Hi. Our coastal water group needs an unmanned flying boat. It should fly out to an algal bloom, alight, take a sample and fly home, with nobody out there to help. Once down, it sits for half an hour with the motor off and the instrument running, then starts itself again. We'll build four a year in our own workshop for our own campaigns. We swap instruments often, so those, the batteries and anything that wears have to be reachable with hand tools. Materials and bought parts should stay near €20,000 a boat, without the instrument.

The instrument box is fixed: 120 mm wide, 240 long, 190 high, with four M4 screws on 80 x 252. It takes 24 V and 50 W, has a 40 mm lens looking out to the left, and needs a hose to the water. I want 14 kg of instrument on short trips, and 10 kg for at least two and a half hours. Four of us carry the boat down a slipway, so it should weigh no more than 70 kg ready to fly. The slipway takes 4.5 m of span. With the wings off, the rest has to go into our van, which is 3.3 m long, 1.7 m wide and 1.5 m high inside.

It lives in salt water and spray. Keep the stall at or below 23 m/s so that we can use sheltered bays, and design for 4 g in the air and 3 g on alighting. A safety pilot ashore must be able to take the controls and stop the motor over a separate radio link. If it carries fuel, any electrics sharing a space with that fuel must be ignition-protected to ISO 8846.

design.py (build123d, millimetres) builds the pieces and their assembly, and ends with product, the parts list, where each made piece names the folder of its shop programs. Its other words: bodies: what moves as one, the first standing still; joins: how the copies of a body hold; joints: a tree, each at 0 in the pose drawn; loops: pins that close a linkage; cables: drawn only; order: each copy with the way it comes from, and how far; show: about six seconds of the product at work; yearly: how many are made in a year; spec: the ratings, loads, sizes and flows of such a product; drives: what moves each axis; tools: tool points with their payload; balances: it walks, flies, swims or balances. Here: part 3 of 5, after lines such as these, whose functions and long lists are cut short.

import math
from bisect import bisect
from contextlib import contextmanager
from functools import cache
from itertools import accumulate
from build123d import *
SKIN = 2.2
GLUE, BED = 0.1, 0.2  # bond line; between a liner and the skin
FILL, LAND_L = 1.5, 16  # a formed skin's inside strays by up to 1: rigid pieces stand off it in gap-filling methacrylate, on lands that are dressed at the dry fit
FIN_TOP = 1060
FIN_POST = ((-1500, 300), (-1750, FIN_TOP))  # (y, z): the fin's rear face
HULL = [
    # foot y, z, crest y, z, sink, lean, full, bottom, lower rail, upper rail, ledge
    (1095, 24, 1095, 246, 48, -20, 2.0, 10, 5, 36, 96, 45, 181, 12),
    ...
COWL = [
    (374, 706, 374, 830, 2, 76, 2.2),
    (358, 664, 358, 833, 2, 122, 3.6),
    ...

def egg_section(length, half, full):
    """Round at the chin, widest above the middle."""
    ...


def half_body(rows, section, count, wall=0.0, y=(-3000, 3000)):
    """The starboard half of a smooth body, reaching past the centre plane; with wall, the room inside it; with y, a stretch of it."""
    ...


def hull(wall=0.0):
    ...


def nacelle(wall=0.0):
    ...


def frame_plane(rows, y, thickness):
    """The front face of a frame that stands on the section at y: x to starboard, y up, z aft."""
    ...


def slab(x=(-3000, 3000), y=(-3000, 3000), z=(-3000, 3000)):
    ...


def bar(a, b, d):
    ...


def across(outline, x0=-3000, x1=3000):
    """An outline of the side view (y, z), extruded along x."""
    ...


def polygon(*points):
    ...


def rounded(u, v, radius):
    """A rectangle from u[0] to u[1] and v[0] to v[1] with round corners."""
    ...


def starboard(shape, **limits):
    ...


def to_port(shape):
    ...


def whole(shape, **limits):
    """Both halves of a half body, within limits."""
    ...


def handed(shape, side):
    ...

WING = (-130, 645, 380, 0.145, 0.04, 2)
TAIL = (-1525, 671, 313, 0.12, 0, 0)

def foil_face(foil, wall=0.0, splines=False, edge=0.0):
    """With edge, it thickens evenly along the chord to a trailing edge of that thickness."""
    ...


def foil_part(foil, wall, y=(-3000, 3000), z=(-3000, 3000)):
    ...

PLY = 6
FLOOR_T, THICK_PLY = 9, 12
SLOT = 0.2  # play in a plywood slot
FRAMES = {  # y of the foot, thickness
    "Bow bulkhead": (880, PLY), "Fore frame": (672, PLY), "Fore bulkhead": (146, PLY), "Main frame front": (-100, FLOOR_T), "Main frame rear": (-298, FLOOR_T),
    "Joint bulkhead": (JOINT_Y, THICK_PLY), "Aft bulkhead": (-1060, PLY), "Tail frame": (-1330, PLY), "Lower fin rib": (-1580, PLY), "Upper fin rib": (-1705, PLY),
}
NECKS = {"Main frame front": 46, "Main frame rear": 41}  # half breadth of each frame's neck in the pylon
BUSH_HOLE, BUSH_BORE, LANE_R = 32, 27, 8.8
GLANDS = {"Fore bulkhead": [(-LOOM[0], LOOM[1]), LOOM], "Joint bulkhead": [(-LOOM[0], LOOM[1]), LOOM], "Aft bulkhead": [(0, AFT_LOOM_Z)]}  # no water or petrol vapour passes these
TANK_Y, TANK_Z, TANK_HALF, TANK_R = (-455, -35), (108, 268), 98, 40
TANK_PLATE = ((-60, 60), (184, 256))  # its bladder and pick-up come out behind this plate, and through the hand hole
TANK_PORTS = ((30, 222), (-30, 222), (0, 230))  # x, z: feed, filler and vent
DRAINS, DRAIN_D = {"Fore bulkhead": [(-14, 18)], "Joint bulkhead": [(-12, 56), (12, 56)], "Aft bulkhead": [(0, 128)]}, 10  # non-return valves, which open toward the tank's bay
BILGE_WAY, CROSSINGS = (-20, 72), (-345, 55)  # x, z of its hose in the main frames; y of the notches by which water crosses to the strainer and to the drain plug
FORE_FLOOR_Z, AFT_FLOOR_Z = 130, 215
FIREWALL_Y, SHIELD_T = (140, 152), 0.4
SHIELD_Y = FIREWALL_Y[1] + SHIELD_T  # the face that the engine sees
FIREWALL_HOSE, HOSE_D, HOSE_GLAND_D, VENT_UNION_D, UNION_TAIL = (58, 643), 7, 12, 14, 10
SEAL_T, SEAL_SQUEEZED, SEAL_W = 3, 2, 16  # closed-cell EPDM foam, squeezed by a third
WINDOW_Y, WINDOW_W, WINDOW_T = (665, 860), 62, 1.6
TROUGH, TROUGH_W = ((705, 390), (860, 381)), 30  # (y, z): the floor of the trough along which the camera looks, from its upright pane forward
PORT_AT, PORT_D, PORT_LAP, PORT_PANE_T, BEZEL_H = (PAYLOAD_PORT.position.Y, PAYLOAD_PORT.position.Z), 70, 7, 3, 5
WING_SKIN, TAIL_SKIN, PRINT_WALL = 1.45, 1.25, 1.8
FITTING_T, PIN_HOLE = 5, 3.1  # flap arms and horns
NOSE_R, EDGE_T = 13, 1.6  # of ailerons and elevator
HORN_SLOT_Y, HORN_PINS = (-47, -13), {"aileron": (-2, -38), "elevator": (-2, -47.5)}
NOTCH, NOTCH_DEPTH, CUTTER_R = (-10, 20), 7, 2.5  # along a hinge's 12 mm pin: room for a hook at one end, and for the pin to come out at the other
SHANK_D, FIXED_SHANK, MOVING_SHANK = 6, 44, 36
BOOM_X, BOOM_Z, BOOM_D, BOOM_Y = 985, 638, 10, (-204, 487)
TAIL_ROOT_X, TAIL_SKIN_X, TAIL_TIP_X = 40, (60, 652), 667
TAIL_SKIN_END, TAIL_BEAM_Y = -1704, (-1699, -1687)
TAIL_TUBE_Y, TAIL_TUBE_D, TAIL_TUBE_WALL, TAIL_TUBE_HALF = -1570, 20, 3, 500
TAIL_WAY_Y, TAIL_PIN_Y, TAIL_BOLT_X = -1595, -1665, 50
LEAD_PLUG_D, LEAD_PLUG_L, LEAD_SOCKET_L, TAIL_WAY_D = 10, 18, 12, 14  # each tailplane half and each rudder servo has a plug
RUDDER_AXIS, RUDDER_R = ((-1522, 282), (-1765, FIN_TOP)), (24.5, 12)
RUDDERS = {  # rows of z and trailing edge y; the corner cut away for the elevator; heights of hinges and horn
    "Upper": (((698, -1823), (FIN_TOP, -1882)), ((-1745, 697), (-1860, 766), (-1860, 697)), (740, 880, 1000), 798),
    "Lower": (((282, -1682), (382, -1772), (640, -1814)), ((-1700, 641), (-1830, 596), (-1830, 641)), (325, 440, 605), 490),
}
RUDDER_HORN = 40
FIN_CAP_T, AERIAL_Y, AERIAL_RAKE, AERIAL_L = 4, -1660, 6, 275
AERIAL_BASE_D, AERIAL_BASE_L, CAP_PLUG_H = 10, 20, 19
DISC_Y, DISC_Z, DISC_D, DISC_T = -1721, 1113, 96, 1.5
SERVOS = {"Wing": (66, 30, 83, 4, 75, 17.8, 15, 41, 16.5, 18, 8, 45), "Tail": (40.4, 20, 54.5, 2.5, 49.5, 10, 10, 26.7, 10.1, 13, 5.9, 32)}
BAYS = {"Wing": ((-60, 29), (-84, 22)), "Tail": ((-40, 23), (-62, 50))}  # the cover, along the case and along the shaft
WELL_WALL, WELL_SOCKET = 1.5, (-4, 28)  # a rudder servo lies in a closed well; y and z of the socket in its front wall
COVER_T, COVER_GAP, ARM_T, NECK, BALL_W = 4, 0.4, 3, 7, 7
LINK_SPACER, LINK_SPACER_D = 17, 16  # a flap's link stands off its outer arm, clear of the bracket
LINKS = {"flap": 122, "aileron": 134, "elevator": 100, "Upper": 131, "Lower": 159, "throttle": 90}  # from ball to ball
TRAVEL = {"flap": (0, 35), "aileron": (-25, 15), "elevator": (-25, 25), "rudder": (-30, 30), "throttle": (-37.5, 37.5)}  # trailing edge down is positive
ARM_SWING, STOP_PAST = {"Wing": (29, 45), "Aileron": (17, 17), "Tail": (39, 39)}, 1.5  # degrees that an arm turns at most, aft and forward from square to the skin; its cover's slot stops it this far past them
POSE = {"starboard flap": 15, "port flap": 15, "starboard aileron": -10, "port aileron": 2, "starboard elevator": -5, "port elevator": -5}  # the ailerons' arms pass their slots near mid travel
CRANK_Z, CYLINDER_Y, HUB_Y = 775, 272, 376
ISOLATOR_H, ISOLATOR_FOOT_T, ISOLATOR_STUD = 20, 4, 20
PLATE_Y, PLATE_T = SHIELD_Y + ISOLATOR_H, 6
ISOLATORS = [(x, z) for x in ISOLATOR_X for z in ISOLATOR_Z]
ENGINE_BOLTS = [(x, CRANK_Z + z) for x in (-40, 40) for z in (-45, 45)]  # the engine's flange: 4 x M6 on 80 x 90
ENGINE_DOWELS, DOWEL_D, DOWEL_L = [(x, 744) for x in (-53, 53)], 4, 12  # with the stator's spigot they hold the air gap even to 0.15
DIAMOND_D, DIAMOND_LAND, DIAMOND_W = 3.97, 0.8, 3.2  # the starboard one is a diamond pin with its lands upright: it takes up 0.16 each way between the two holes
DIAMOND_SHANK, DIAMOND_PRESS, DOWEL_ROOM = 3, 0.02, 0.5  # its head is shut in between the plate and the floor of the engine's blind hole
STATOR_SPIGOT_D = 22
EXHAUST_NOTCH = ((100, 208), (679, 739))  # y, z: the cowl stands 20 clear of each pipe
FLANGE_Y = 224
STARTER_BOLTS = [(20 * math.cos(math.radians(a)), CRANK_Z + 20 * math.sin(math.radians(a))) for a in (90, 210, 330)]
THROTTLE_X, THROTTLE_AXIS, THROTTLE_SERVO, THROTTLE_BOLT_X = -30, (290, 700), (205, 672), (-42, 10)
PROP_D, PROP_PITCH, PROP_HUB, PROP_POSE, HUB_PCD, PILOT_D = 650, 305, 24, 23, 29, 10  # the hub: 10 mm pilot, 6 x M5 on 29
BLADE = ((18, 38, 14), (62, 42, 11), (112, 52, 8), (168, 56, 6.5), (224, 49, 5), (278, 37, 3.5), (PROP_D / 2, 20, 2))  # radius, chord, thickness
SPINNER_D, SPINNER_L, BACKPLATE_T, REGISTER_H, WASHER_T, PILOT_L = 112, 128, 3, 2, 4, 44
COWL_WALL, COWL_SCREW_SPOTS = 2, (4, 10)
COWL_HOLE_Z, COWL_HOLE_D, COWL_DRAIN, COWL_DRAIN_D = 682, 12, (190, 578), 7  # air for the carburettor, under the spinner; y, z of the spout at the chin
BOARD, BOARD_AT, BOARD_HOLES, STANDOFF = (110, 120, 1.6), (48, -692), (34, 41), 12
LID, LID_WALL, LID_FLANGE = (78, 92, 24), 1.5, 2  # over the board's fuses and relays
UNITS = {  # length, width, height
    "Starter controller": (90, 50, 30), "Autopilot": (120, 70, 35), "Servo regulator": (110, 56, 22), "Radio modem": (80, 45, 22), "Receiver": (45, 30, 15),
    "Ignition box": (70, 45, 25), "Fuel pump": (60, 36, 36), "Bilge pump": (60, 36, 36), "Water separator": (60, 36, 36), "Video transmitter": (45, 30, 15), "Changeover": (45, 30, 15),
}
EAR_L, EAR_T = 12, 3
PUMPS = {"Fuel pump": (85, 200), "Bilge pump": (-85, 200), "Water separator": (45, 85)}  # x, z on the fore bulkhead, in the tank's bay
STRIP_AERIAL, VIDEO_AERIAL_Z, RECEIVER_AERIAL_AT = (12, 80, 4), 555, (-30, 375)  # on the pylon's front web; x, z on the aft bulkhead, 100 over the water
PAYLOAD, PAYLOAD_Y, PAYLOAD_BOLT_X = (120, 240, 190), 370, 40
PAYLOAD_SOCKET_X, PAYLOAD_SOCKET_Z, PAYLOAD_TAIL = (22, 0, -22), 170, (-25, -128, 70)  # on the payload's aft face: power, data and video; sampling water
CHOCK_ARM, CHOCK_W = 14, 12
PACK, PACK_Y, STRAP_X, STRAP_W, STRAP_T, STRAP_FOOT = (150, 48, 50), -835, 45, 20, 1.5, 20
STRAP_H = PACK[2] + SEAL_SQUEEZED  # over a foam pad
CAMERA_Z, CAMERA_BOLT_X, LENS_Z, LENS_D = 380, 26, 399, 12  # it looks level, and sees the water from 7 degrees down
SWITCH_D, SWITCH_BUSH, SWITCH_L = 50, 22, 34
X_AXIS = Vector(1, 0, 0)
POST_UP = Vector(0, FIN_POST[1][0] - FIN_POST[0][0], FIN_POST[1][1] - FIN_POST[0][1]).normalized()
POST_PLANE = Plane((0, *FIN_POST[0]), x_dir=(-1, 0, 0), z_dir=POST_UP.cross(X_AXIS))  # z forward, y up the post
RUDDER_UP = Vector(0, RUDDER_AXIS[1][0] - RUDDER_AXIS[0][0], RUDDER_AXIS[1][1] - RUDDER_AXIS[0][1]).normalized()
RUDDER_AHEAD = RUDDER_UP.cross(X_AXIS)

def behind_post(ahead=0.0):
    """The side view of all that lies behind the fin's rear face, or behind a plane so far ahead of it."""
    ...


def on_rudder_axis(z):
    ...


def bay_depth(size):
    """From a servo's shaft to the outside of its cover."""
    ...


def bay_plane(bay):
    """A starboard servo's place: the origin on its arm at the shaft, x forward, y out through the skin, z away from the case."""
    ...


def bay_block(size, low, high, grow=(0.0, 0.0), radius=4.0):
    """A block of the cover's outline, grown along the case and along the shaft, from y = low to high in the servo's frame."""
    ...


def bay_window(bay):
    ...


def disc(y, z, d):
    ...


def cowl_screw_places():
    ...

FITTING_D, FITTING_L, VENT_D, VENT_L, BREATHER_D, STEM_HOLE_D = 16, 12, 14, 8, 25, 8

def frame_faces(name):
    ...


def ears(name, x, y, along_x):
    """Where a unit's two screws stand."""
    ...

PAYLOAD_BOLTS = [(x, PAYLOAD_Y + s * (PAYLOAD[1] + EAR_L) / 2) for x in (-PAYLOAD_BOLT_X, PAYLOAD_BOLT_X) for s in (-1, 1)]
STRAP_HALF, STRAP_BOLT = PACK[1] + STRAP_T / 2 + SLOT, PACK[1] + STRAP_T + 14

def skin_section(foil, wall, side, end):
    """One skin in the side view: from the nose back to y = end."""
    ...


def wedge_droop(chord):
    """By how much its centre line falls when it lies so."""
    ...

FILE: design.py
# ---------------------------------------------------------------- tailplane
def make_tail_skin(side=0):
    """side 0: an upper skin; 1 or -1: the lower skin of that side, with its servo's window."""
    with BuildPart() as skin:
        add(across(skin_section(TAIL, TAIL_SKIN, -1 if side else 1, TAIL_SKIN_END), *TAIL_SKIN_X))
        if side:
            add(bay_window("elevator"), mode=Mode.SUBTRACT)
    return handed(skin.part, side or 1)


def tail_ways(d=TAIL_WAY_D):
    return [disc(TAIL_TUBE_Y, TAIL[1], TAIL_TUBE_D + 0.3), disc(TAIL_WAY_Y, TAIL[1], d)]


def make_tail_rib():
    with BuildPart() as rib:
        with BuildSketch():
            add(foil_part(TAIL, TAIL_SKIN + GLUE, (TAIL_BEAM_Y[1], 0)))
            add(tail_ways(), mode=Mode.SUBTRACT)
            with Locations((-1642, TAIL[1])):
                SlotOverall(62, 18, mode=Mode.SUBTRACT)
        extrude(amount=PLY, dir=(0, 0, 1))
    return rib.part


def make_tail_tube():
    with BuildPart() as tube:
        with BuildSketch(Plane.YZ):
            Circle(TAIL_TUBE_D / 2)
            Circle(TAIL_TUBE_D / 2 - TAIL_TUBE_WALL, mode=Mode.SUBTRACT)
        extrude(amount=TAIL_TUBE_HALF, both=True)
        with Locations((-TAIL_BOLT_X, 0), (TAIL_BOLT_X, 0)):
            Hole(2.1)
    return tube.part


TAIL_BOLT_SEAT = 12  # over and under the tube's axis


def make_tail_root():
    """The root rib of a tailplane half; turned over, it serves the other half."""
    x0, x1 = TAIL_ROOT_X + 0.2, TAIL_SKIN_X[0] - GLUE
    with BuildPart() as root:
        add(across(foil_part(TAIL, 0, (TAIL_BEAM_Y[0], 0)), x0, x1))
        add(across(foil_part(TAIL, TAIL_SKIN + GLUE, (TAIL_BEAM_Y[1] + GLUE, 0)), x1, x1 + 12))
        add([across(way) for way in (*tail_ways(), disc(TAIL_PIN_Y, TAIL[1], 6.2), rounded((-1655, -1607), (TAIL[1] - 11, TAIL[1] + 11), 8))], mode=Mode.SUBTRACT)
        for up in (1, -1):
            with Locations(Plane((TAIL_BOLT_X, TAIL_TUBE_Y, TAIL[1] + 20 * up), z_dir=(0, 0, up))):
                CounterBoreHole(2.25, 5.5, 20 - TAIL_BOLT_SEAT, 20)
    return root.part


def make_tail_tip():
    x0 = TAIL_SKIN_X[1] + GLUE
    with BuildPart() as tip:
        add(across(foil_part(TAIL, 0, (TAIL_BEAM_Y[0], 0)), x0, TAIL_TIP_X))
        add(across(foil_part(TAIL, TAIL_SKIN + GLUE, (TAIL_BEAM_Y[1] + GLUE, 0)), x0 - 12, x0))
        add(across(foil_part(TAIL, 3.5, (TAIL_BEAM_Y[1] + 3, 0)), x0 - 20, TAIL_TIP_X - 2), mode=Mode.SUBTRACT)
    return tip.part


@cache
def tail_fairing_solid():
    fin = starboard(hull(-GLUE), y=(-1680, -1480), z=(630, 710)) - across(behind_post(-GLUE))
    with BuildPart() as fairing:
        add(across(foil_part(TAIL, 0, (TAIL_BEAM_Y[0], 0)), 0.1, TAIL_ROOT_X))
        add(fin, mode=Mode.SUBTRACT)
        add([across(way) for way in tail_ways(LEAD_PLUG_D)], mode=Mode.SUBTRACT)
        add(across(disc(TAIL_PIN_Y, TAIL[1], 6.1), 20, 50), mode=Mode.SUBTRACT)
        add(across(foil_part(TAIL, 3, (-1696, -1672)), -5, TAIL_ROOT_X - 3), mode=Mode.SUBTRACT)
    return fairing.part


def make_tail_fairing(side):
    return handed(tail_fairing_solid(), side)


def make_fin_block():
    with BuildPart() as block:  # carries the tailplane's tube inside the fin
        add(whole(hull(SKIN + GLUE), y=(TAIL_TUBE_Y - 15, TAIL_TUBE_Y + 15), z=(TAIL[1] - 15, TAIL[1] + 15)) & across(disc(TAIL_TUBE_Y, TAIL[1], TAIL_TUBE_D + 8)))  # its lands
        add(whole(hull(SKIN + FILL), y=(TAIL_TUBE_Y - 16, TAIL_TUBE_Y + 20), z=(TAIL[1] - 22, TAIL[1] + 22)))
        add(across(tail_ways()[0]), mode=Mode.SUBTRACT)
    return block.part


# ---------------------------------------------------------------- rudders and fin top
def rudder_face(z, tail, wall=0.0):
    """A level section: a round nose about the hinge line, and two flanks to the trailing edge."""
    f = (z - RUDDER_AXIS[0][1]) / (RUDDER_AXIS[1][1] - RUDDER_AXIS[0][1])
    y, r = on_rudder_axis(z).Y, RUDDER_R[0] + (RUDDER_R[1] - RUDDER_R[0]) * f
    end = Vector(EDGE_T / 2, tail - y + wall * (y - tail) / r, 0)
    touch = end.normalized().rotate(Axis.Z, math.degrees(math.acos((r - wall) / end.length))) * (r - wall)
    p = [Vector(s * v.X, y + v.Y, z) for s, v in ((1, end), (1, touch), (-1, touch), (-1, end))]
    return Face(Wire([Edge.make_line(p[0], p[1]), Edge.make_three_point_arc(p[1], (0, y + r - wall, z), p[2]), Edge.make_line(p[2], p[3]), Edge.make_line(p[3], p[0])]))


def rudder_plane(z):
    """x forward, y to port, z up the hinge line."""
    return Plane(on_rudder_axis(z), x_dir=RUDDER_AHEAD, z_dir=RUDDER_UP)


def make_rudder(which):
    rows, corner, hinges, horn = RUDDERS[which]
    inner = [(z + 2 * (k == 0) - 2 * (k == len(rows) - 1), tail) for k, (z, tail) in enumerate(rows)]
    toward = 2.5 if which == "Upper" else -2.5
    with BuildPart() as room:
        loft([rudder_face(z, tail, PRINT_WALL) for z, tail in inner], ruled=True)
        add(across(polygon(*[(y + 8 * (k == 0), z + toward * (k == 1)) for k, (y, z) in enumerate(corner)])), mode=Mode.SUBTRACT)
        for z in hinges:  # solid round each hinge, and a rib from it
            add([rudder_plane(z) * block for block in (slab((-42, 40), (-40, 40), (-10, 10)), slab((-NOTCH_DEPTH - 2, 40), (-40, 40), (NOTCH[0] - 2, NOTCH[1] + 2)), slab((-90, 0), (-40, 40), (-1, 1)))], mode=Mode.SUBTRACT)
        add(rudder_plane(horn) * slab((-60, 40), (-40, 40), (-ARM_T / 2, FITTING_T - ARM_T / 2)), mode=Mode.SUBTRACT)  # the horn runs through as a rib
    with BuildPart() as rudder:
        loft([rudder_face(z, tail) for z, tail in rows], ruled=True)
        add(across(polygon(*corner)), mode=Mode.SUBTRACT)
        with BuildSketch(rudder_plane(horn).offset(-ARM_T / 2)):
            Polygon((-34, -8), (-6.5, -RUDDER_HORN - 2), (4.5, -RUDDER_HORN + 2), (0, -8), align=None)
            with Locations((-1, -RUDDER_HORN)):
                Circle(6)
                Circle(1.6, mode=Mode.SUBTRACT)
        extrude(amount=FITTING_T)
        add(room.part, mode=Mode.SUBTRACT)
        for z in hinges:
            add([rudder_plane(z) * cut for cut in (slab((-NOTCH_DEPTH, 50), (-50, 50), NOTCH), bar((0, 0, 0), (-MOVING_SHANK - 2, 0, 0), SHANK_D + 0.2))], mode=Mode.SUBTRACT)
        with Locations(*[(0, on_rudder_axis(z).Y - 25, z) for z in (rows[0][0], rows[-1][0])]):  # powder and water leave here
            Cylinder(3, 8, mode=Mode.SUBTRACT)
    return rudder.part


AERIAL_PLACE = Location((0, AERIAL_Y, FIN_TOP + FIN_CAP_T + 3), (AERIAL_RAKE, 0, 0))


def make_fin_cap():
    top, post_top = FIN_TOP + GLUE, (FIN_TOP - CAP_PLUG_H - FIN_POST[0][1]) / POST_UP.Z
    with BuildPart() as cap:
        add(whole(hull(), y=(-1800, -1550), z=(top, FIN_TOP + FIN_CAP_T)))
        add(whole(hull(SKIN + FILL), y=(-1800, AERIAL_Y + 30), z=(FIN_TOP - CAP_PLUG_H - 5, top)))
        add([across(behind_post()), POST_PLANE * slab((-50, 50), (0, post_top + GLUE), (-1, THICK_PLY + GLUE))], mode=Mode.SUBTRACT)  # its plug closes round the post
        with BuildSketch(Plane.XY.offset(top + 1)):  # the satellite aerial's post
            with Locations((0, DISC_Y)):
                Ellipse(10, 28)
        extrude(amount=DISC_Z - top - 1)
        with Locations(AERIAL_PLACE):
            Cylinder(8, 6, align=(Align.CENTER, Align.CENTER, Align.MAX))
            Hole(AERIAL_BASE_D / 2 + GLUE, 40)
        with Locations((0, DISC_Y, DISC_Z)):
            Hole(5.1, 80)
    return cap.part


def make_ground_plane():
    with BuildPart() as plate:
        with BuildSketch():
            Circle(DISC_D / 2)
            Circle(5.25, mode=Mode.SUBTRACT)
        extrude(amount=DISC_T)
    return plate.part


# ---------------------------------------------------------------- servo covers and their frames, in the servo's frame
def ear_z(size):
    return -NECK - SERVOS[size][6]


def ear_holes(size):
    length, _, _, _, along, over, _, _, end = SERVOS[size][:9]
    return [(end - length / 2 + s * along / 2, t * over / 2) for s in (-1, 1) for t in (-1, 1)]


def cover_screws(size):
    (x0, x1), (z0, z1) = BAYS[size]
    return [(x, z) for x in (x0 + 7, x1 - 7) for z in (z0 + 6, z1 - 6)]


def arm_flank(size, turn, y):
    """x, at the height y, of the edge that leads when a servo's arm has turned so far from square to the skin."""
    *_, spline, arm = SERVOS[size]
    a, b = (Vector(*at).rotate(Axis.Z, -turn) for at in ((spline / 2 + 2.5, 0), (4, arm)))
    return a.X + (b.X - a.X) * (y - a.Y) / (b.Y - a.Y)


def make_servo_cover(kind, side):
    """The ends of its slot are the arm's stops."""
    size = "Tail" if kind == "Tail" else "Wing"
    length, width, over_ears, *_, end, _, _, arm = SERVOS[size]
    depth = bay_depth(size)
    with BuildPart() as cover:
        add(bay_block(size, depth - COVER_T, depth, (-COVER_GAP, -COVER_GAP), 4 - COVER_GAP))
        for s in (-1, 1):  # a post behind each ear
            add(slab(sorted(end - length / 2 + s * x for x in (length / 2 + 0.3, over_ears / 2 + 0.7)), (-width / 2, depth - 1), (ear_z(size) - 14, ear_z(size))))
        with Locations(*[(x, y, ear_z(size)) for x, y in ear_holes(size)]):
            Hole(1.15, 12.5)
        with BuildSketch(Plane.XZ.offset(-depth)):
            with Locations(*cover_screws(size)):
                Circle(1.65)
        extrude(amount=COVER_T, mode=Mode.SUBTRACT)
        low, high = depth - COVER_T - 1, depth + 1
        aft, fore = (turn + STOP_PAST for turn in ARM_SWING[kind])
        slot = [(s * arm_flank(size, turn, y), y) for s, turn, y in ((-1, aft, high), (-1, aft, low), (1, fore, low), (1, fore, high))]
        add(Solid.extrude(Pos(0, 0, -ARM_T / 2 - 1) * polygon(*slot), (0, 0, ARM_T + 2)), mode=Mode.SUBTRACT)
    return cover.part if side > 0 else cover.part.mirror(Plane.XZ)


@cache
def make_servo_frame(bay):
    """Bonded inside the skin round a window; the cover lies on its ledge. Built in the servo's frame."""
    size = "Wing" if bay == "flap" else "Tail"
    depth, plane = bay_depth(size), bay_plane(bay)
    x, y, z = plane.origin
    room = {"flap": lambda: across(foil_face(WING, WING_SKIN + GLUE), x - 150, x + 150), "elevator": lambda: across(foil_face(TAIL, TAIL_SKIN + GLUE), x - 150, x + 150)}.get(
        bay, lambda: starboard(hull(SKIN + GLUE), y=(y - 110, y + 90), z=(z - 90, z + 110)))()
    (x0, x1), (z0, z1) = BAYS[size]
    ledge, floor = depth - COVER_T, -SERVOS[size][1] / 2 - 1
    with BuildPart() as frame:
        add(plane.to_local_coords((room & plane * bay_block(size, ledge - 11, depth + 5, (3, 8))).solid()))
        add(bay_block(size, ledge, depth + 10), mode=Mode.SUBTRACT)
        add(bay_block(size, ledge - 10, ledge, (-0.3, -0.3)))
        if bay in RUDDERS:  # what comes in by the arm's slot stays out of the fin, and runs off under the cover
            add([bay_block(size, ledge - 14, ledge - 5, (-0.3, -0.3)), slab((x0 + 1.2 - WELL_WALL, x1 - 1.2 + WELL_WALL), (floor - WELL_WALL, ledge - 5), (z0 + 12 - WELL_WALL, z1 - 12 + WELL_WALL))])
            add(bar((x1 - 1.2, *WELL_SOCKET), (x1 + 6, *WELL_SOCKET), LEAD_PLUG_D + 4))
            add([bar((x1 - 2, *WELL_SOCKET), (x1 + 7, *WELL_SOCKET), LEAD_PLUG_D + GLUE), slab((x0 + 1.2, x0 + 4), (ledge - 2, ledge), (z1 - 13, z1))], mode=Mode.SUBTRACT)
        add(slab((x0 + 1.2, x1 - 1.2), (floor if bay in RUDDERS else -50, 50), (z0 + 12, z1 - 12)), mode=Mode.SUBTRACT)
        add([bar((x, depth, z), (x, ledge - 12, z), 2.3) for x, z in cover_screws(size)], mode=Mode.SUBTRACT)
    return frame.part

def make_link_spacer():
    with BuildPart() as spacer:
        with BuildSketch(Plane.YZ):
            Circle(LINK_SPACER_D / 2)
            Circle(PIN_HOLE / 2, mode=Mode.SUBTRACT)
        extrude(amount=LINK_SPACER)
    return spacer.part


def make_throttle_bracket():
    length, width, over_ears, *_, end, _, _, _ = SERVOS["Tail"]
    wall, z = SHIELD_Y - THROTTLE_SERVO[0], ear_z("Tail")
    bolts = [THROTTLE_X - x for x in THROTTLE_BOLT_X]
    with BuildPart() as bracket:
        add(slab((wall, end + 11), (-13, 13), (z - 12, z)))
        add(slab((wall, wall + EAR_T), (-13, 13), (min(bolts) - 8, max(bolts) + 8)))
        add(slab((end - length - 0.3, end + 0.3), (-width / 2 - 0.3, width / 2 + 0.3)), mode=Mode.SUBTRACT)
        with Locations(*[(x, y, z) for x, y in ear_holes("Tail")]):
            Hole(1.15, 13)
        add([bar((wall - 1, 0, b), (wall + 5, 0, b), 4.5) for b in bolts], mode=Mode.SUBTRACT)
    return bracket.part


# ---------------------------------------------------------------- cowl, engine plate and spinner
COWL_SEAT = 4  # of its screws' heads, over the nacelle's skin


def make_cowl():
    front, back = COWL[0][0], COWL[-1][0]
    outside = whole(half_body(COWL, egg_section, 18))
    with BuildPart() as pillars:  # they span the cooling exits
        for place in cowl_screw_places():
            add(place * bar((0, 0, -1), (0, 0, 90), 13))
        add(starboard(nacelle(-GLUE / 2), y=(back, FIREWALL_Y[1] + 20)), mode=Mode.SUBTRACT)
        mirror(about=Plane.YZ)
    with BuildPart() as room:
        add(whole(half_body(COWL, egg_section, 18, COWL_WALL), y=(back - 5, front - COWL_WALL)))
        add(pillars.part, mode=Mode.SUBTRACT)
    with BuildPart() as cowl:
        add((outside & slab(y=(back + 5, front + 5))).solid())
        add(bar((0, *COWL_DRAIN), (0, COWL_DRAIN[0], COWL_DRAIN[1] + 12), COWL_DRAIN_D + 2 * COWL_WALL))
        add([room.part, bar((0, COWL_DRAIN[0], COWL_DRAIN[1] - 1), (0, COWL_DRAIN[0], COWL_DRAIN[1] + 20), COWL_DRAIN_D)], mode=Mode.SUBTRACT)
        with BuildSketch(Plane.XZ.offset(-front - 5)):
            with Locations((0, COWL_HOLE_Z)):
                Circle(COWL_HOLE_D / 2)
            with Locations((0, CRANK_Z)):
                Circle(30)
                with Locations((-96, 0), (96, 0)):  # an inlet ahead of each cylinder
                    RectangleRounded(72, 56, 20)
        extrude(amount=75, mode=Mode.SUBTRACT)
        add(across(rounded(*EXHAUST_NOTCH, 20)), mode=Mode.SUBTRACT)
        for place in cowl_screw_places():
            screw_way = place * bar((0, 0, -1), (0, 0, COWL_SEAT), 4).fuse(bar((0, 0, COWL_SEAT), (0, 0, 100), 8))
            add([screw_way, to_port(screw_way)], mode=Mode.SUBTRACT)
    return cowl.part


def make_engine_plate():
    with BuildPart() as plate:
        with BuildSketch():
            add(polygon((-68, 692), (68, 692), (68, 808), (50, 829), (-50, 829), (-68, 808)))
            fillet(vertices(), 10)
            with Locations((0, CRANK_Z)):
                Circle(STATOR_SPIGOT_D / 2, mode=Mode.SUBTRACT)  # H7
            for at, d in zip(ENGINE_DOWELS, (DOWEL_D, DIAMOND_SHANK)):
                with Locations(at):
                    Circle(d / 2, mode=Mode.SUBTRACT)  # H7
            with Locations((0, 720)):
                SlotOverall(54, 28, mode=Mode.SUBTRACT)
            with Locations(*ISOLATORS):
                Circle(3.3, mode=Mode.SUBTRACT)
            with Locations(*ENGINE_BOLTS):
                Circle(3, mode=Mode.SUBTRACT)  # M6
            with Locations(*STARTER_BOLTS):
                Circle(2.25, mode=Mode.SUBTRACT)
        extrude(amount=PLATE_T, dir=(0, 0, 1))
    return plate.part


REGISTER_D = SPINNER_D - 2 * COWL_WALL - 0.4


def make_backplate():
    with BuildPart() as plate:
        Cylinder(SPINNER_D / 2, BACKPLATE_T, align=(Align.CENTER, Align.CENTER, Align.MIN))
        Cylinder(REGISTER_D / 2, BACKPLATE_T + REGISTER_H, align=(Align.CENTER, Align.CENTER, Align.MIN))
        chamfer(plate.edges().sort_by(Axis.Z)[-1], 0.5)
        Hole(PILOT_D / 2)
        with PolarLocations(HUB_PCD / 2, 6):
            Hole(2.75)
    return plate.part


def make_prop_washer():
    with BuildPart() as washer:
        with BuildSketch():
            Circle(23)
            Circle(PILOT_D / 2 + 0.2, mode=Mode.SUBTRACT)
            with PolarLocations(HUB_PCD / 2, 6):
                Circle(2.75, mode=Mode.SUBTRACT)
        extrude(amount=WASHER_T)
    return washer.part


SPINNER_SEAT = PILOT_L + 20


def make_spinner():
    r = SPINNER_D / 2
    with BuildPart() as spinner:
        with BuildSketch(Plane.XZ):
            for wall, mode in ((0, Mode.ADD), (COWL_WALL, Mode.SUBTRACT)):
                with BuildLine():
                    nose = Spline((r - wall, 26), (0.78 * r - wall, 0.64 * SPINNER_L), (0, SPINNER_L - wall), tangents=((0, 1), (-1, 0)))
                    Polyline(nose @ 1, (0, BACKPLATE_T), (r - wall, BACKPLATE_T), nose @ 0)
                make_face(mode=mode)
            add(polygon((0, PILOT_L + 0.3), (7, PILOT_L + 0.3), (7, SPINNER_L - 2), (0, SPINNER_L - 1)))
        revolve(axis=Axis.Z)
        with Locations((0, 0, SPINNER_L)):
            CounterBoreHole(2.75, 4.75, SPINNER_L - SPINNER_SEAT, SPINNER_L)
        with BuildSketch(Plane.YZ):  # the blades pass here
            RectangleRounded(42, 2 * (BACKPLATE_T + REGISTER_H + PROP_HUB + 2), 8)
        extrude(amount=r + 5, both=True, mode=Mode.SUBTRACT)
    return spinner.part


def make_chock():
    """Embraces the ends of both packs, which lie toward -x."""
    with BuildPart() as chock:
        with BuildSketch():
            add(rounded((-CHOCK_ARM, CHOCK_W), (-PACK[1] - CHOCK_W, PACK[1] + CHOCK_W), 4))
            Rectangle(2 * CHOCK_ARM, 2 * (PACK[1] + SLOT), align=(Align.MAX, Align.CENTER), mode=Mode.SUBTRACT)
        extrude(amount=THICK_PLY, dir=(0, 0, 1))
    return chock.part


def make_strap():
    """Holds both packs down; x runs over them."""
    half, high, t = STRAP_HALF, STRAP_H + STRAP_T / 2, STRAP_T
    with BuildPart() as strap:
        with BuildSketch(Plane.XZ):
            with BuildLine():
                FilletPolyline((-half - STRAP_FOOT, t / 2), (-half, t / 2), (-half, high), (half, high), (half, t / 2), (half + STRAP_FOOT, t / 2), radius=2 * t)
            trace(line_width=t)
        extrude(amount=STRAP_W / 2, both=True)
        with Locations((-STRAP_BOLT, 0), (STRAP_BOLT, 0)):
            Hole(2.25, 5)
    return strap.part


def make_strap_pad():
    with BuildPart() as pad:  # drawn before it is squeezed
        with BuildSketch():
            Rectangle(2 * PACK[1] - 8, STRAP_W)
        extrude(amount=SEAL_T)
    return pad.part


def make_power_board():
    with BuildPart() as board:
        with BuildSketch():
            Rectangle(*BOARD[:2])
            with GridLocations(2 * BOARD_HOLES[0], 2 * BOARD_HOLES[1], 2, 2):
                Circle(1.6, mode=Mode.SUBTRACT)
        extrude(amount=BOARD[2])
    return board.part


def make_board_lid():
    """It stands on the lacquered board and shuts its fuses and relay in; the plugs, which are sealed, stay outside."""
    with BuildPart() as lid:
        for wall, mode in ((0, Mode.ADD), (LID_WALL, Mode.SUBTRACT)):
            with BuildSketch():
                RectangleRounded(LID[0] - 2 * wall, LID[1] - 2 * wall, 5 - wall)
                with GridLocations(2 * BOARD_HOLES[0] + 4, 2 * BOARD_HOLES[1] + 4, 2, 2):  # a recess for each screw
                    RectangleRounded(12 + 2 * wall, 12 + 2 * wall, 3 + wall, mode=Mode.SUBTRACT)
            extrude(amount=LID[2] - wall, mode=mode)
        with GridLocations(2 * BOARD_HOLES[0], 2 * BOARD_HOLES[1], 2, 2):
            Cylinder(5, LID_FLANGE, align=(Align.CENTER, Align.CENTER, Align.MIN))
            Cylinder(1.7, 2 * LID_FLANGE + 2, mode=Mode.SUBTRACT)
    return lid.part


# ---------------------------------------------------------------- bought parts
LOW, HIGH = (Align.CENTER, Align.CENTER, Align.MIN), (Align.CENTER, Align.CENTER, Align.MAX)


def make_screw(d, length, head, height, domed=False):
    with BuildPart() as screw:
        Cylinder(head / 2, height, align=LOW)
        fillet(screw.edges().sort_by(Axis.Z)[-1], height * (0.7 if domed else 0.12))
        Cylinder(d / 2, length, align=HIGH)
        with BuildSketch(Plane.XY.offset(height)):
            RegularPolygon(0.4 * d, 6)
        extrude(amount=-0.55 * height, mode=Mode.SUBTRACT)
    return screw.part


def make_lock_nut(d, flats, height):
    with BuildPart() as nut:
        with BuildSketch():
            RegularPolygon(flats / 2, 6, major_radius=False)
        extrude(amount=0.7 * height)
        Cylinder(0.47 * flats, height, align=LOW)
        Hole(d / 2)
    return nut.part


def make_nut(d, flats, height):
    with BuildPart() as nut:
        with BuildSketch():
            RegularPolygon(flats / 2, 6, major_radius=False)
            Circle(d / 2, mode=Mode.SUBTRACT)
        extrude(amount=height)
    return nut.part


def make_sleeve(d, bore, length, flange=0, flange_t=0):
    """An insert, bush, washer, pin or rod: from z = 0 down, with any flange above."""
    with BuildPart() as sleeve:
        Cylinder(d / 2, length, align=HIGH)
        if flange:
            Cylinder(flange / 2, flange_t, align=LOW)
        if bore:
            Hole(bore / 2)
    return sleeve.part


def lane_offset(k):
    """Of way k in a gland: 0 is the middle one."""
    return Vector(LANE_R * (k > 0), 0).rotate(Axis.Z, 60 * k)


def make_gland(d, length, flange, ways):
    with BuildPart() as gland:  # without the membranes that close round each cable and shut the spare ways
        add(make_sleeve(d, 0, length, flange, 1.5))
        for x, y, bore in ways:
            with Locations((x, y)):
                Hole(bore / 2)
    return gland.part


def make_union(d, bore):
    """Through a wall, with a hose tail at each end."""
    with BuildPart() as union:
        add(make_sleeve(d, 0, THICK_PLY + UNION_TAIL, d + 6, 2))
        Cylinder(d / 2, UNION_TAIL, align=LOW)
        Hole(bore / 2)
    return union.part


def make_dowel(d, length):
    with BuildPart() as pin:
        Cylinder(d / 2, length, align=LOW)
        chamfer(pin.edges().filter_by(GeomType.CIRCLE), d / 10)
    return pin.part


def make_diamond_pin():
    """A round shank for the plate, and a head that is relieved along x."""
    with BuildPart() as pin:
        with BuildSketch(Plane.XY.offset(PLATE_T)):
            half = [(DIAMOND_LAND / 2, -DIAMOND_D / 2), (DIAMOND_W / 2, 0), (DIAMOND_LAND / 2, DIAMOND_D / 2)]
            add(polygon(*half, *((-x, -y) for x, y in half)))
            Circle(DIAMOND_D / 2, mode=Mode.INTERSECT)
        extrude(amount=DOWEL_L - PLATE_T)
        add(make_dowel(DOWEL_D, DOWEL_L), mode=Mode.INTERSECT)  # its lead-in
        Cylinder((DIAMOND_SHANK + DIAMOND_PRESS) / 2, PLATE_T, align=LOW)
        chamfer(pin.faces().sort_by(Axis.Z)[0].edges(), 0.3)
    return pin.part


def make_washer(d, bore, t):
    with BuildPart() as washer:
        Cylinder(d / 2, t, align=LOW)
        Hole(bore / 2)
    return washer.part


SHOULDER = 10


def make_shoulder_screw():
    with BuildPart() as screw:
        Cylinder(2, 8, align=HIGH)
        Cylinder(2.48, SHOULDER, align=LOW)
        with Locations((0, 0, SHOULDER)):
            Cylinder(4.5, 4, align=LOW)
        with BuildSketch(Plane.XY.offset(SHOULDER + 4)):
            RegularPolygon(1.25, 6, major_radius=False)
        extrude(amount=-2, mode=Mode.SUBTRACT)
    return screw.part


def make_servo_case(size):
    length, width, over_ears, ear_t, _, _, up, down, end, collar, spline, _ = SERVOS[size]
    with BuildPart() as case:
        with BuildSketch(Plane.XY.offset(-NECK)):
            with Locations((end - length / 2, 0)):
                RectangleRounded(length, width, 1.5)
        extrude(amount=-up - down)
        with BuildSketch(Plane.XY.offset(ear_z(size))):
            with Locations((end - length / 2, 0)):
                RectangleRounded(over_ears, width, 1.5)
            with Locations(*ear_holes(size)):
                Circle(1.7, mode=Mode.SUBTRACT)
        extrude(amount=ear_t)
        with Locations((0, 0, -NECK)):
            Cylinder(collar / 2, 2, align=LOW)
            Hole(spline / 2 + 0.05, 8)
    return case.part


def lever(length, hub):
    with BuildSketch() as arm:
        Circle(hub)
        Polygon((0, -hub + 0.5), (length, -4), (length, 4), (0, hub - 0.5), align=None)
        with Locations((length, 0)):
            Circle(4.2)
            Circle(1.55, mode=Mode.SUBTRACT)
    return arm.sketch


def make_servo_output(size):
    spline, arm = SERVOS[size][-2:]
    with BuildPart() as output:
        extrude(lever(arm, spline / 2 + 3), ARM_T / 2, both=True)
        Cylinder(spline / 2 + 2, NECK - 2.2, align=HIGH)
        Cylinder(spline / 2, NECK + 7.9, align=HIGH)
        Cylinder(2.8, ARM_T / 2 + 1.6, align=LOW)
    return output.part


BALL_D, LINK_REACH, LINK_THREAD, ROD_D, ROD_GRIP = 8, 21, 12, 4, 9


def make_rod(bay):
    return make_sleeve(ROD_D, 0, LINKS[bay] - 2 * (LINK_REACH - ROD_GRIP))


def make_link_body():
    """About its ball: z along the bolt, the shank toward +x."""
    with BuildPart() as body:
        Cylinder(6, 4.5)
        add(bar((4.5, 0, 0), (LINK_REACH, 0, 0), 6.2))
        add(bar((LINK_REACH - LINK_THREAD, 0, 0), (LINK_REACH, 0, 0), ROD_D), mode=Mode.SUBTRACT)
        Sphere(BALL_D / 2 + 0.03, mode=Mode.SUBTRACT)
    return body.part


def make_link_ball():
    with BuildPart() as ball:
        Sphere(BALL_D / 2)
        Cylinder(2.6, BALL_W)
        Box(BALL_D, BALL_D, BALL_W, mode=Mode.INTERSECT)
        Hole(1.5)
    return ball.part


def make_hinge_fork():
    with BuildPart() as fork:
        Cylinder(5, 12)
        add(slab((0, 9), (-3, 3), (-6, 6)))
        add(slab((-6, 5.4), (-6, 6), (-2.1, 2.1)), mode=Mode.SUBTRACT)
        Cylinder(2, 12)
        add(bar((8, 0, 0), (FIXED_SHANK, 0, 0), SHANK_D))
        chamfer(fork.faces().sort_by(Axis.X)[-1].edges(), 1.5)
    return fork.part


def make_hinge_tongue():
    with BuildPart() as tongue:
        Cylinder(5, 4)
        add(slab((-6.5, 0), (-2, 2), (-2, 2)))
        add(bar((-5.6, 0, 0), (-MOVING_SHANK, 0, 0), SHANK_D))
        chamfer(tongue.faces().sort_by(Axis.X)[0].edges(), 1.5)
        Hole(2.04)
    return tongue.part


def on_crank(y0, y1, d):
    return bar((0, y0, CRANK_Z), (0, y1, CRANK_Z), d)


EXHAUST_X, EXHAUST_Z, PLUG_X = 84, 733, 138
CRANK_TAIL, CRANK_TAIL_D, CRANK_FLAT, SET_SCREW_Y = (196, 215), 12, 5, 208  # the starter's rotor sits here, on a flat
STATOR_D, ROTOR_HUB_D = 94, 22


def make_engine():
    y, z = THROTTLE_AXIS
    with BuildPart() as engine:
        add([on_crank(FLANGE_Y, 322, 76), on_crank(322, 352, 44)])
        with BuildSketch(Plane.XZ.offset(-FLANGE_Y)):
            with Locations((0, CRANK_Z)):
                Circle(40)
                for turn in (48.4, -48.4):
                    SlotOverall(135, 15, rotation=turn)
        extrude(amount=8)
        add([bar((x, PLATE_Y + PLATE_T, h), (x, FLANGE_Y - 4, h), 13) for x, h in ENGINE_BOLTS])
        with BuildSketch(Plane.XZ.offset(-PLATE_Y - PLATE_T)):  # an ear on each lower leg takes a dowel
            for leg, dowel in zip(ENGINE_BOLTS[::2], ENGINE_DOWELS):
                SlotCenterPoint((Vector(leg) + Vector(dowel)) / 2, dowel, 11)
        extrude(amount=-8)
        add([bar((x, PLATE_Y, h), (x, PLATE_Y + DOWEL_L + DOWEL_ROOM, h), DOWEL_D + 0.04) for x, h in ENGINE_DOWELS], mode=Mode.SUBTRACT)
        for s in (-1, 1):
            add([bar((s * a, CYLINDER_Y, CRANK_Z), (s * b, CYLINDER_Y, CRANK_Z), d) for a, b, d in ((20, 112, 46), (112, 122, 13), (122, PLUG_X, 18))])
            add([bar((s * a, CYLINDER_Y, CRANK_Z), (s * (a + 2), CYLINDER_Y, CRANK_Z), 72) for a in range(50, 110, 7)])
            add(bar((s * EXHAUST_X, CYLINDER_Y, CRANK_Z), (s * EXHAUST_X, CYLINDER_Y, EXHAUST_Z), 24))
        add([slab((-18, 18), (y - 19, y + 19), (z - 14, CRANK_Z - 30)), bar((0, y, z), (0, y, z - 34), 30)])  # carburettor
        add([bar((x, PLATE_Y, h), (x, FLANGE_Y + 1, h), 6.4) for x, h in ENGINE_BOLTS], mode=Mode.SUBTRACT)
        add([on_crank(200, 360, 20.1), bar((-20, y, z), (12, y, z), 6.1)], mode=Mode.SUBTRACT)
    return engine.part


def make_crankshaft():
    """On the hub's face, z forward."""
    with BuildPart() as crank:
        add([bar((0, 0, a - HUB_Y), (0, 0, b - HUB_Y), d) for a, b, d in ((*CRANK_TAIL, CRANK_TAIL_D), (CRANK_TAIL[1], 352.1, 20), (352.1, HUB_Y, 45), (HUB_Y, HUB_Y + PILOT_L, PILOT_D - 0.03))])
        chamfer(crank.faces().sort_by(Axis.Z)[0].edges(), 1.5)  # it leads into the rotor
        add([bar(at.position, at.position - Vector(0, 0, 16), 5) for at in PolarLocations(HUB_PCD / 2, 6)], mode=Mode.SUBTRACT)
        add([bar((0, 0, PILOT_L - 14), (0, 0, PILOT_L), 5), slab((CRANK_FLAT, 10), z=[y - HUB_Y for y in CRANK_TAIL])], mode=Mode.SUBTRACT)
    return crank.part


def make_throttle_lever():
    with BuildPart() as shaft:
        extrude(lever(SERVOS["Tail"][-1], 6), ARM_T / 2, both=True)
        Cylinder(3, 11.9 - THROTTLE_X, align=HIGH)
    return shaft.part


def make_silencer(side):
    x, z = EXHAUST_X, 709
    root, mouth = (x + 10, 212, z), (174, 135, z)  # the pipe leaves by the cowl's notch, and points away from the nacelle
    with BuildPart() as silencer:
        add(bar((x, 194, z), (x, 292, z), 44))
        fillet(silencer.edges().filter_by(GeomType.CIRCLE), 8)
        add([bar((x, CYLINDER_Y, z), (x, CYLINDER_Y, EXHAUST_Z), 22), bar(root, mouth, 16)])
        add(bar(root, mouth, 13), mode=Mode.SUBTRACT)
    return handed(silencer.part, side)


def make_starter_stator():
    y = PLATE_Y + PLATE_T
    with BuildPart() as stator:
        add([on_crank(y, y + 22, STATOR_D), on_crank(y - 4, y, STATOR_SPIGOT_D - 0.03)])
        chamfer(stator.faces().sort_by(Axis.Y)[0].edges(), 0.5)
        add([on_crank(y + 10, y + 22, ROTOR_HUB_D + 4), *(bar((x, y, z), (x, y + 8, z), 4) for x, z in STARTER_BOLTS)], mode=Mode.SUBTRACT)
    return stator.part


def make_starter_rotor():
    """In the crankshaft's frame."""
    z = PLATE_Y + PLATE_T - HUB_Y
    with BuildPart() as rotor:
        add(bar((0, 0, z + 10), (0, 0, z + 26), STATOR_D + 9))
        add(bar((0, 0, z), (0, 0, z + 22.5), STATOR_D + 1), mode=Mode.SUBTRACT)
        add(bar((0, 0, z + 18), (0, 0, CRANK_TAIL[1] - HUB_Y), ROTOR_HUB_D))
        add(bar((0, 0, z), (0, 0, z + 40), CRANK_TAIL_D + 0.03) & slab((-10, CRANK_FLAT + 0.02)), mode=Mode.SUBTRACT)
        with Locations((0, 0, CRANK_TAIL[1] - HUB_Y)):  # a lead-in
            Cone(CRANK_FLAT, CRANK_FLAT + 2, 2, align=HIGH, mode=Mode.SUBTRACT)
        add(bar((0, 0, SET_SCREW_Y - HUB_Y), (ROTOR_HUB_D, 0, SET_SCREW_Y - HUB_Y), 4), mode=Mode.SUBTRACT)
    return rotor.part


def make_isolator_end():
    with BuildPart() as end:
        Cylinder(12.5, 2, align=LOW)
        Cylinder(5, 7.5, align=LOW)
        Hole(3, 7)
    return end.part


def make_isolator_foot():
    """A spanner turns it by its hexagon, from the engine's side."""
    with BuildPart() as foot:
        with BuildSketch():
            RegularPolygon(13.5, 6, major_radius=False)
        extrude(amount=ISOLATOR_FOOT_T)
        Cylinder(3, ISOLATOR_STUD, align=HIGH)
    return foot.part


def make_isolator_rubber():
    with BuildPart() as rubber:
        with Locations((0, 0, ISOLATOR_FOOT_T)):
            Cylinder(12.5, ISOLATOR_H - ISOLATOR_FOOT_T - 2, align=LOW)
        with Locations((0, 0, ISOLATOR_H)):
            Cylinder(5, 15, mode=Mode.SUBTRACT)
    return rubber.part


def make_propeller():
    with BuildPart() as blade:
        for radius, chord, thick in BLADE:
            with BuildSketch(Plane.YZ.offset(radius)):
                Ellipse(chord / 2, thick / 2, rotation=min(math.degrees(math.atan(PROP_PITCH / math.tau / radius)), 30))
        loft()
    with BuildPart() as propeller:
        Cylinder(28, PROP_HUB)
        with PolarLocations(0, 2):
            add(blade.part)
        Hole(PILOT_D / 2)
        with PolarLocations(HUB_PCD / 2, 6):
            Hole(2.6)
    return propeller.part


def tank_block(wall):
    with BuildPart() as block:
        add(Solid.extrude(Plane.XZ.offset(-TANK_Y[0] - wall) * rounded((wall - TANK_HALF, TANK_HALF - wall), (TANK_Z[0] + wall, TANK_Z[1] - wall), TANK_R - wall), (0, TANK_Y[1] - TANK_Y[0] - 2 * wall, 0)))
        fillet(block.edges().filter_by(Plane.XZ), 10 - wall)
    return block.part


def make_tank():
    with BuildPart() as tank:
        add(tank_block(0))
        with BuildSketch(Plane.XZ.offset(-TANK_Y[1])):
            add(rounded(*TANK_PLATE, 24))
        extrude(amount=-3)
        with BuildSketch(Plane.XZ.offset(-TANK_Y[1])):  # its ring of bolts
            with Locations(*[(x, z) for x in (-42, -14, 14, 42) for z in (TANK_PLATE[1][0] + 8, TANK_PLATE[1][1] - 8)]):
                RegularPolygon(4, 6)
        extrude(amount=-6)
        add([bar((x, TANK_Y[1] - 1, z), (x, TANK_Y[1] + 16, z), 10) for x, z in TANK_PORTS])
        add([tank_block(2), *(bar((x, TANK_Y[1] - 4, z), (x, TANK_Y[1] + 16, z), 4) for x, z in TANK_PORTS)], mode=Mode.SUBTRACT)
    return tank.part


def make_petrol():
    with BuildPart() as petrol:
        add(tank_block(2.1))
    return petrol.part


SOCKET_H = 5


def make_unit(name):
    """A cased unit on two ears, y along it, with a row of keyed sockets on top."""
    length, width, height = UNITS[name]
    with BuildPart() as unit:
        Box(width, length, height, align=LOW)
        fillet(unit.edges().filter_by(Axis.Y).group_by(Axis.Z)[-1], width * (0.4 if name in PUMPS else 0.08))
        with BuildSketch():
            RectangleRounded(18, length + 2 * EAR_L, 4)
            with Locations(*ears(name, 0, 0, False)):
                Circle(2.25, mode=Mode.SUBTRACT)
        extrude(amount=EAR_T)
        with Locations((0, 0, height - 2)):
            Box(12, length - 8, SOCKET_H + 2, align=LOW)
    return unit.part


def make_payload():
    with BuildPart() as payload:
        Box(*PAYLOAD, align=LOW)
        fillet(payload.edges().filter_by(Axis.Z), 8)
        with BuildSketch():
            RectangleRounded(PAYLOAD[0] - 16, PAYLOAD[1] + 2 * EAR_L, 4)
            with Locations(*[(x, y - PAYLOAD_Y) for x, y in PAYLOAD_BOLTS]):
                Circle(2.25, mode=Mode.SUBTRACT)
        extrude(amount=EAR_T)
        with Locations(*[Plane((x, -PAYLOAD[1] / 2, PAYLOAD_SOCKET_Z), z_dir=(0, -1, 0)) for x in PAYLOAD_SOCKET_X]):
            Cylinder(9, SOCKET_H, align=LOW)
        eye = Vector(0, PORT_AT[0] - PAYLOAD_Y, PORT_AT[1] - FORE_FLOOR_Z - FLOOR_T)
        add([bar(eye, eye - X_AXIS * (PAYLOAD[0] / 2 + 5), 40), bar(PAYLOAD_TAIL, Vector(PAYLOAD_TAIL) + (0, 20, 0), 10)])  # its lens, and the tail for the sampling hose
    return payload.part


def make_pack():
    with BuildPart() as pack:
        Box(*PACK, align=LOW)
        fillet(pack.edges().filter_by(Axis.X), 4)
    return pack.part


def make_camera():
    y = frame_faces("Fore frame")[1]
    with BuildPart() as camera:
        add([slab((-34, 34), (y, y + EAR_T), (CAMERA_Z - 10, CAMERA_Z + 10)), slab((-14, 14), (y, y + 18), (CAMERA_Z - 10, LENS_Z + 4))])
        add(bar((0, y, LENS_Z), (0, TROUGH[0][0] - WINDOW_T - 1, LENS_Z), LENS_D))
        add([bar((x, y, CAMERA_Z), (x, y + 5, CAMERA_Z), 4.5) for x in (-CAMERA_BOLT_X, CAMERA_BOLT_X)], mode=Mode.SUBTRACT)
    return camera.part


FLANGE_T = 1.5


def make_socket(d, length):
    """z out of the wall that it is bonded in."""
    with BuildPart() as socket:
        add(make_sleeve(d - GLUE, 0, length, d + 2, FLANGE_T))
        with Locations((0, 0, FLANGE_T)):
            Hole(d / 2 - 1.5, 7)
    return socket.part


def make_plug(d, length):
    """Mated, in its socket's frame."""
    with BuildPart() as plug:
        with Locations((0, 0, FLANGE_T)):
            Cylinder(d / 2 - 1.55, 6.5, align=HIGH)
            Cylinder(d / 2, length, align=LOW)
        chamfer(plug.faces().sort_by(Axis.Z)[0].edges(), 0.5)
    return plug.part


def make_bay_vent():
    with BuildPart() as vent:
        add(make_sleeve(VENT_D - GLUE, 0, VENT_L, 18, FLANGE_T))
        with Locations((0, 0, -VENT_L)):
            Sphere(VENT_D / 2 - 0.5)
        with Locations((0, 0, FLANGE_T)):
            Hole(4.5, VENT_L)
    return vent.part


def make_master_switch():
    """z out of the skin."""
    with BuildPart() as switch:
        with Locations((0, 0, -SKIN - 2)):
            Cylinder(SWITCH_D / 2, SWITCH_L, align=HIGH)
            Cylinder((SWITCH_BUSH - GLUE) / 2, SKIN + 5, align=LOW)
        Box(18, 5, 12, align=LOW)  # its key
    return switch.part


def make_aerial_base():
    with BuildPart() as base:
        Cylinder(AERIAL_BASE_D / 2, AERIAL_BASE_L, align=HIGH)
        Hole(3, 13)
    return base.part


def make_boom():
    y0, y1 = BOOM_Y
    with BuildPart() as boom:
        add([bar((0, y0 + 6, 0), (0, 200, 0), BOOM_D), bar((0, 200, 0), (0, 380, 0), 8), bar((0, 380, 0), (0, y1, 0), 4)])
        add([bar((0, 340, 0), (0, 340, -20), 3), slab((-0.6, 0.6), (305, 341), (-22, -10)), bar((0, 280, 0), (20, 280, 0), 3), slab((10, 22), (245, 281), (-0.6, 0.6))])  # flow vanes
    return boom.part


def make_aerial():
    with BuildPart() as aerial:
        Cylinder(3, 11, align=HIGH)
        Cylinder(7, 85, align=LOW)
        Cone(5, 3, AERIAL_L, align=LOW)
    return aerial.part


def make_strip_aerial():
    with BuildPart() as aerial:
        with BuildSketch():
            RectangleRounded(*STRIP_AERIAL[:2], 2)
        extrude(amount=STRIP_AERIAL[2])
    return aerial.part


def make_satellite_aerial():
    with BuildPart() as puck:
        Cylinder(24, 15, align=LOW)
        fillet(puck.edges().sort_by(Axis.Z)[-1], 10)
        Cylinder(5, 16, align=HIGH)
    return puck.part


# ---------------------------------------------------------------- the layout: places, joins and order of assembly
PLACES, BODIES, JOINS, JOINTS, LOOPS, DRIVES = {}, {"airframe": []}, [], [], [], []
ORDER = []
OPEN_GROUPS = [ORDER]
HERE, FLIP = Location(), Rot(180, 0, 0)
UP, DOWN, AHEAD, ASTERN, STARBOARD, PORT = (0, 0, 1), (0, 0, -1), (0, 1, 0), (0, -1, 0), (1, 0, 0), (-1, 0, 0)
SIDES = {1: "starboard", -1: "port"}
HEADS = {3: (5.5, 3), 4: (7, 4), 5: (8.5, 5), 6: (10, 6)}  # ISO 4762
SCREWS = ((3, 8), (3, 16), (3, 18), (3, 35), (4, 10), (4, 12), (4, 16), (4, 30), (5, 25), (5, 30), (5, 45), (6, 10), (6, 14), (6, 35), (6, 55))
WEDGE_T = 1.8  # a pair of wedge-lock washers; machine screws without these or a lock nut go in with thread glue


def numbers(vector):
    return [round(v, 4) for v in vector]


def spot(origin, z, x=None):
    return Plane(origin, z_dir=z, x_dir=x).location


def sided(plane, side):
    """A starboard plane, or its image to port, whose y then points the other way."""
    origin, x, z = (Vector(side * v.X, v.Y, v.Z) for v in (plane.origin, plane.x_dir, plane.z_dir))
    return Plane(origin, x_dir=x, z_dir=z)


def plate(x, thickness, side=1):
    """The place of a plate drawn in the side view, from x outboard."""
    return Plane.YZ.offset(x if side > 0 else -x - thickness).location


def put(piece, place=HERE, body="airframe"):
    PLACES.setdefault(piece, []).append(place)
    BODIES.setdefault(body, []).append(f"{piece}-{len(PLACES[piece])}")
    return BODIES[body][-1]


def step(copies, way=None, travel=0):
    OPEN_GROUPS[-1].append({"put": copies, "from": numbers(Vector(way).normalized()), "travel": travel} if way is not None else {"put": copies})


def join(first, others, how="glue"):
    JOINS.extend([first, other, how] for other in others)


def fit(piece, places=HERE, way=None, travel=0, to=(), how="glue", body="airframe"):
    """One step: a copy, or a list of copies, comes in along way and is joined to others."""
    copies = [put(piece, place, body) for place in (places if isinstance(places, list) else [places])]
    step(copies, way, travel)
    for name in copies:
        join(name, to, how)
    return copies if isinstance(places, list) else copies[0]


def fasten(piece, places, travel, **words):
    """Fasteners that come in along their own, parallel axes."""
    return fit(piece, places, places[0].z_axis.direction, travel, **words)


def screw(d, length, places, body="airframe", reach=3):
    return fasten(f"Screw M{d}x{length}", places, length + reach, body=body)


@contextmanager
def group(name, way, travel):
    """What is fitted inside is built aside, and then comes in as one."""
    OPEN_GROUPS.append([])
    yield
    ORDER.append({"group": name, "steps": OPEN_GROUPS.pop()})
    step(["@" + name], way, travel)


def hinge(name, on, moves, at, axis, travel=None):
    JOINTS.append({"name": name, "type": "hinge", "on": on, "moves": moves, "at": numbers(at), "axis": numbers(axis)})
    if travel:
        JOINTS[-1]["range"] = [limit - POSE.get(name, 0) for limit in TRAVEL[travel]]


def locked_screw(d, length, places, body="airframe"):
    fasten(f"Wedge washer M{d}", places, 10, body=body)
    screw(d, length, [place * Pos(0, 0, WEDGE_T) for place in places], body)


def bolt_down(holes):
    """M4 screws through a unit's ears and a thin frame, with washers and lock nuts that a hand reaches behind it."""
    screw(4, 16, [hole * Pos(0, 0, EAR_T) for hole in holes])
    fasten("Washer M4", [hole * FLIP * Pos(0, 0, PLY) for hole in holes], 15)
    fasten("Lock nut M4", [hole * FLIP * Pos(0, 0, PLY + 0.8) for hole in holes], 15)


def ear_places(name, place):
    return [place * Pos(*at) for at in ears(name, 0, 0, False)]


def screw_down(name, place, holes=None):
    """Inserts in the plywood, the piece, and its screws: it comes off from the front."""
    holes = holes or ear_places(name, place)
    fasten("Wood insert", holes, 12)
    fit(name, place, holes[0].z_axis.direction, 50)
    screw(4, 12, [hole * Pos(0, 0, EAR_T) for hole in holes])


def fit_frame(name, way=None, travel=0, to=()):
    plane = frame_plane(HULL, *FRAMES[name]).location
    frame = fit(name, plane, way, travel, to)
    if name in GLANDS:
        fasten("Cable gland", [plane * Pos(*at) * FLIP for at in GLANDS[name]], 15, to=[frame])
    if name in NECKS:
        fasten("Cable bush", [plane * Pos(*at) * FLIP for at in GLANDS["Joint bulkhead"]], 15, to=[frame])
        fasten("Bracket bush", [plane * Pos(*BILGE_WAY) * FLIP], 15, to=[frame])
        fasten("Tank ring", [plane], 15, to=[frame])
    if name in DRAINS:
        fasten("Drain valve", [plane * Pos(*at, FRAMES[name][1]) for at in DRAINS[name]], 20, to=[frame])
    return frame


def plug_in(kind, place, travel, wall):
    """A socket is bonded in its wall from the open side, and its plug is pushed in by hand."""
    pair = [put(f"{kind} socket", place), put(f"{kind} plug", place)]
    step(pair, place.z_axis.direction, travel)
    join(pair[0], [wall])


# ---------------------------------------------------------------- servos and their links
def bay_size(bay):
    return "Wing" if bay in ("flap", "aileron") else "Tail"


def arm_tip(bay, pin):
    """Where the servo's arm ends, in the servo's frame, when the horn's eye lies at pin."""
    eye, arm = Vector(*tuple(bay_plane(bay).to_local_coords(pin))[:2]), SERVOS[bay_size(bay)][-1]
    turn = math.degrees(math.acos((eye.length ** 2 + arm ** 2 - LINKS[bay] ** 2) / (2 * eye.length * arm)))
    return max((eye.normalized().rotate(Axis.Z, s * turn) * arm for s in (-1, 1)), key=lambda tip: tip.Y), eye


def fit_servo(name, bay, side, pin, way):
    size, place, tip = bay_size(bay), sided(bay_plane(bay), side).location, arm_tip(bay, pin)[0]
    pair = [put(f"{size} servo", place), put(f"{size} servo arm", place * Rot(0, 0, side * math.degrees(math.atan2(tip.Y, tip.X))), f"{name} arm")]
    step(pair, way, 80)
    fasten("Tapping screw 2.9x13", [place * Pos(x, y, ear_z(size) + SERVOS[size][3]) for x, y in ear_holes(size)], 15)
    hinge(f"{name} servo", "airframe", f"{name} arm", place.position, place.z_axis.direction)
    DRIVES.append({"joint": name, "by": pair, **RATINGS[bay if bay in RATINGS else "rudder"]})


def fit_link(name, bay, side, pin, horn_t=FITTING_T):
    """A threaded rod between two ball ends, each bolted to the side of its lever."""
    plane = sided(bay_plane(bay), side)
    tip, eye = (Vector(p.X, side * p.Y, (ARM_T + BALL_W) / 2) for p in arm_tip(bay, pin))
    ends = [plane.location * spot(a, UP, b - a) for a, b in ((tip, eye), (eye, tip))]
    with group(f"{name} link", plane.y_dir * side, 40):
        fit(f"{bay.capitalize()} rod", ends[0] * spot((LINK_REACH - ROD_GRIP, 0, 0), PORT), body=f"{name} rod")
        for end, body in zip(ends, (f"{name} arm", name)):
            step([put("Rod end", end, f"{name} rod"), put("Rod end ball", end, body)], -end.x_axis.direction, 15)
    for end, body, grip in zip(ends, (f"{name} arm", name), (ARM_T, horn_t)):
        if bay == "flap" and body == name:  # its arm lies on the ball's other side
            end, grip = end * FLIP, grip + LINK_SPACER
            fit("Link spacer", end * FLIP * spot((0, 0, BALL_W / 2), STARBOARD, UP), DOWN, 30, body=body)
        screw(3, next(length for length in (16, 18, 35) if length > BALL_W + grip + 5), [end * Pos(0, 0, BALL_W / 2)], body)
        fasten("Lock nut M3", [end * FLIP * Pos(0, 0, BALL_W / 2 + grip)], 10, body=body)
    hinge(f"{name} rod", f"{name} arm", f"{name} rod", ends[0].position, plane.z_dir)  # both ends are balls that work in one plane
    LOOPS.append({"between": [f"{name} rod", name], "at": numbers(ends[1].position), "axis": numbers(plane.z_dir)})


def fit_control(name, bay, side, pin):
    """The servo is screwed to its cover, the cover to its frame, and the link joins arm and horn."""
    size, plane = bay_size(bay), sided(bay_plane(bay), side)
    with group(f"{name} servo", plane.y_dir * side, 60):
        fit(f"{'Aileron' if bay == 'aileron' else size} servo cover {SIDES[side]}", plane.location)
        fit_servo(name, bay, side, pin, plane.y_dir * -side)
    fasten("Tapping screw 2.9x13", [plane.location * spot((x, side * bay_depth(size), z), (0, side, 0)) for x, z in cover_screws(size)], 15)
    fit_link(name, bay, side, pin)


def servo_frame_place(bay, side):
    """Wing and tailplane keep their section, so the starboard frame serves to port as well."""
    plane = bay_plane(bay)
    return Pos((side - 1) * (plane.origin.X - sum(BAYS[bay_size(bay)][1]) / 2), 0, 0) * plane.location


def fit_hinges(name, places, turn, beam, way):
    """Pin hinges: the forks are bonded in the beam; returns the tongues."""
    tongues = []
    for place in places:
        fork, tongue = put("Hinge fork", place), put("Hinge tongue", place * Rot(0, 0, turn), name)
        step([fork, tongue], way, 60)
        join(fork, [beam])
        tongues.append(tongue)
    return tongues

def fit_wedge(kind, side, chord, axis, hinges, link_x, beam, neutral):
    """An aileron or elevator half with its hinges, horn, servo and link."""
    name = f"{SIDES[side]} {kind}"
    frame = Pos(0, *axis) * Rot(neutral + POSE[name], 0, 0)
    droop = neutral + POSE[name] + wedge_droop(chord)
    tongues = fit_hinges(name, [spot((side * x, *axis), STARBOARD, AHEAD) for x in hinges], droop, beam, ASTERN)
    with group(name, Vector(ASTERN).rotate(Axis.X, droop), 60):
        surface = fit(f"{kind.capitalize()} {SIDES[side]}", frame, to=tongues, body=name)
        fit(f"{kind.capitalize()} horn", frame * plate(link_x - ARM_T / 2, FITTING_T, side), -frame.z_axis.direction, 40, [surface], body=name)
    hinge(name, "airframe", name, (side * link_x, *axis), STARBOARD, kind)
    fit_control(name, kind, side, (frame * Pos(link_x, *HORN_PINS[kind])).position)


# Wing servos give 4.8 N m (8 peak), tail servos 2.7 (4.5). The least leverage in each range: flap 1.85, aileron 0.79, elevator 1.44, rudder 1.25, throttle 1.
# The propeller is driven directly, at up to 7,000 rpm.
RATINGS = {
    "flap": {"rated": 8.8, "peak": 14.8, "speed": 15}, "aileron": {"rated": 3.7, "peak": 6.3, "speed": 150}, "elevator": {"rated": 3.9, "peak": 6.5, "speed": 150},
    "rudder": {"rated": 3.3, "peak": 5.6, "speed": 150}, "throttle": {"rated": 2.7, "peak": 4.5, "speed": 200}, "propeller": {"rated": 12, "peak": 14, "speed": 42000},
}


# ---------------------------------------------------------------- the hull
BOARD_PLACE = Location((*BOARD_AT, AFT_FLOOR_Z + FLOOR_T + STANDOFF), 180)
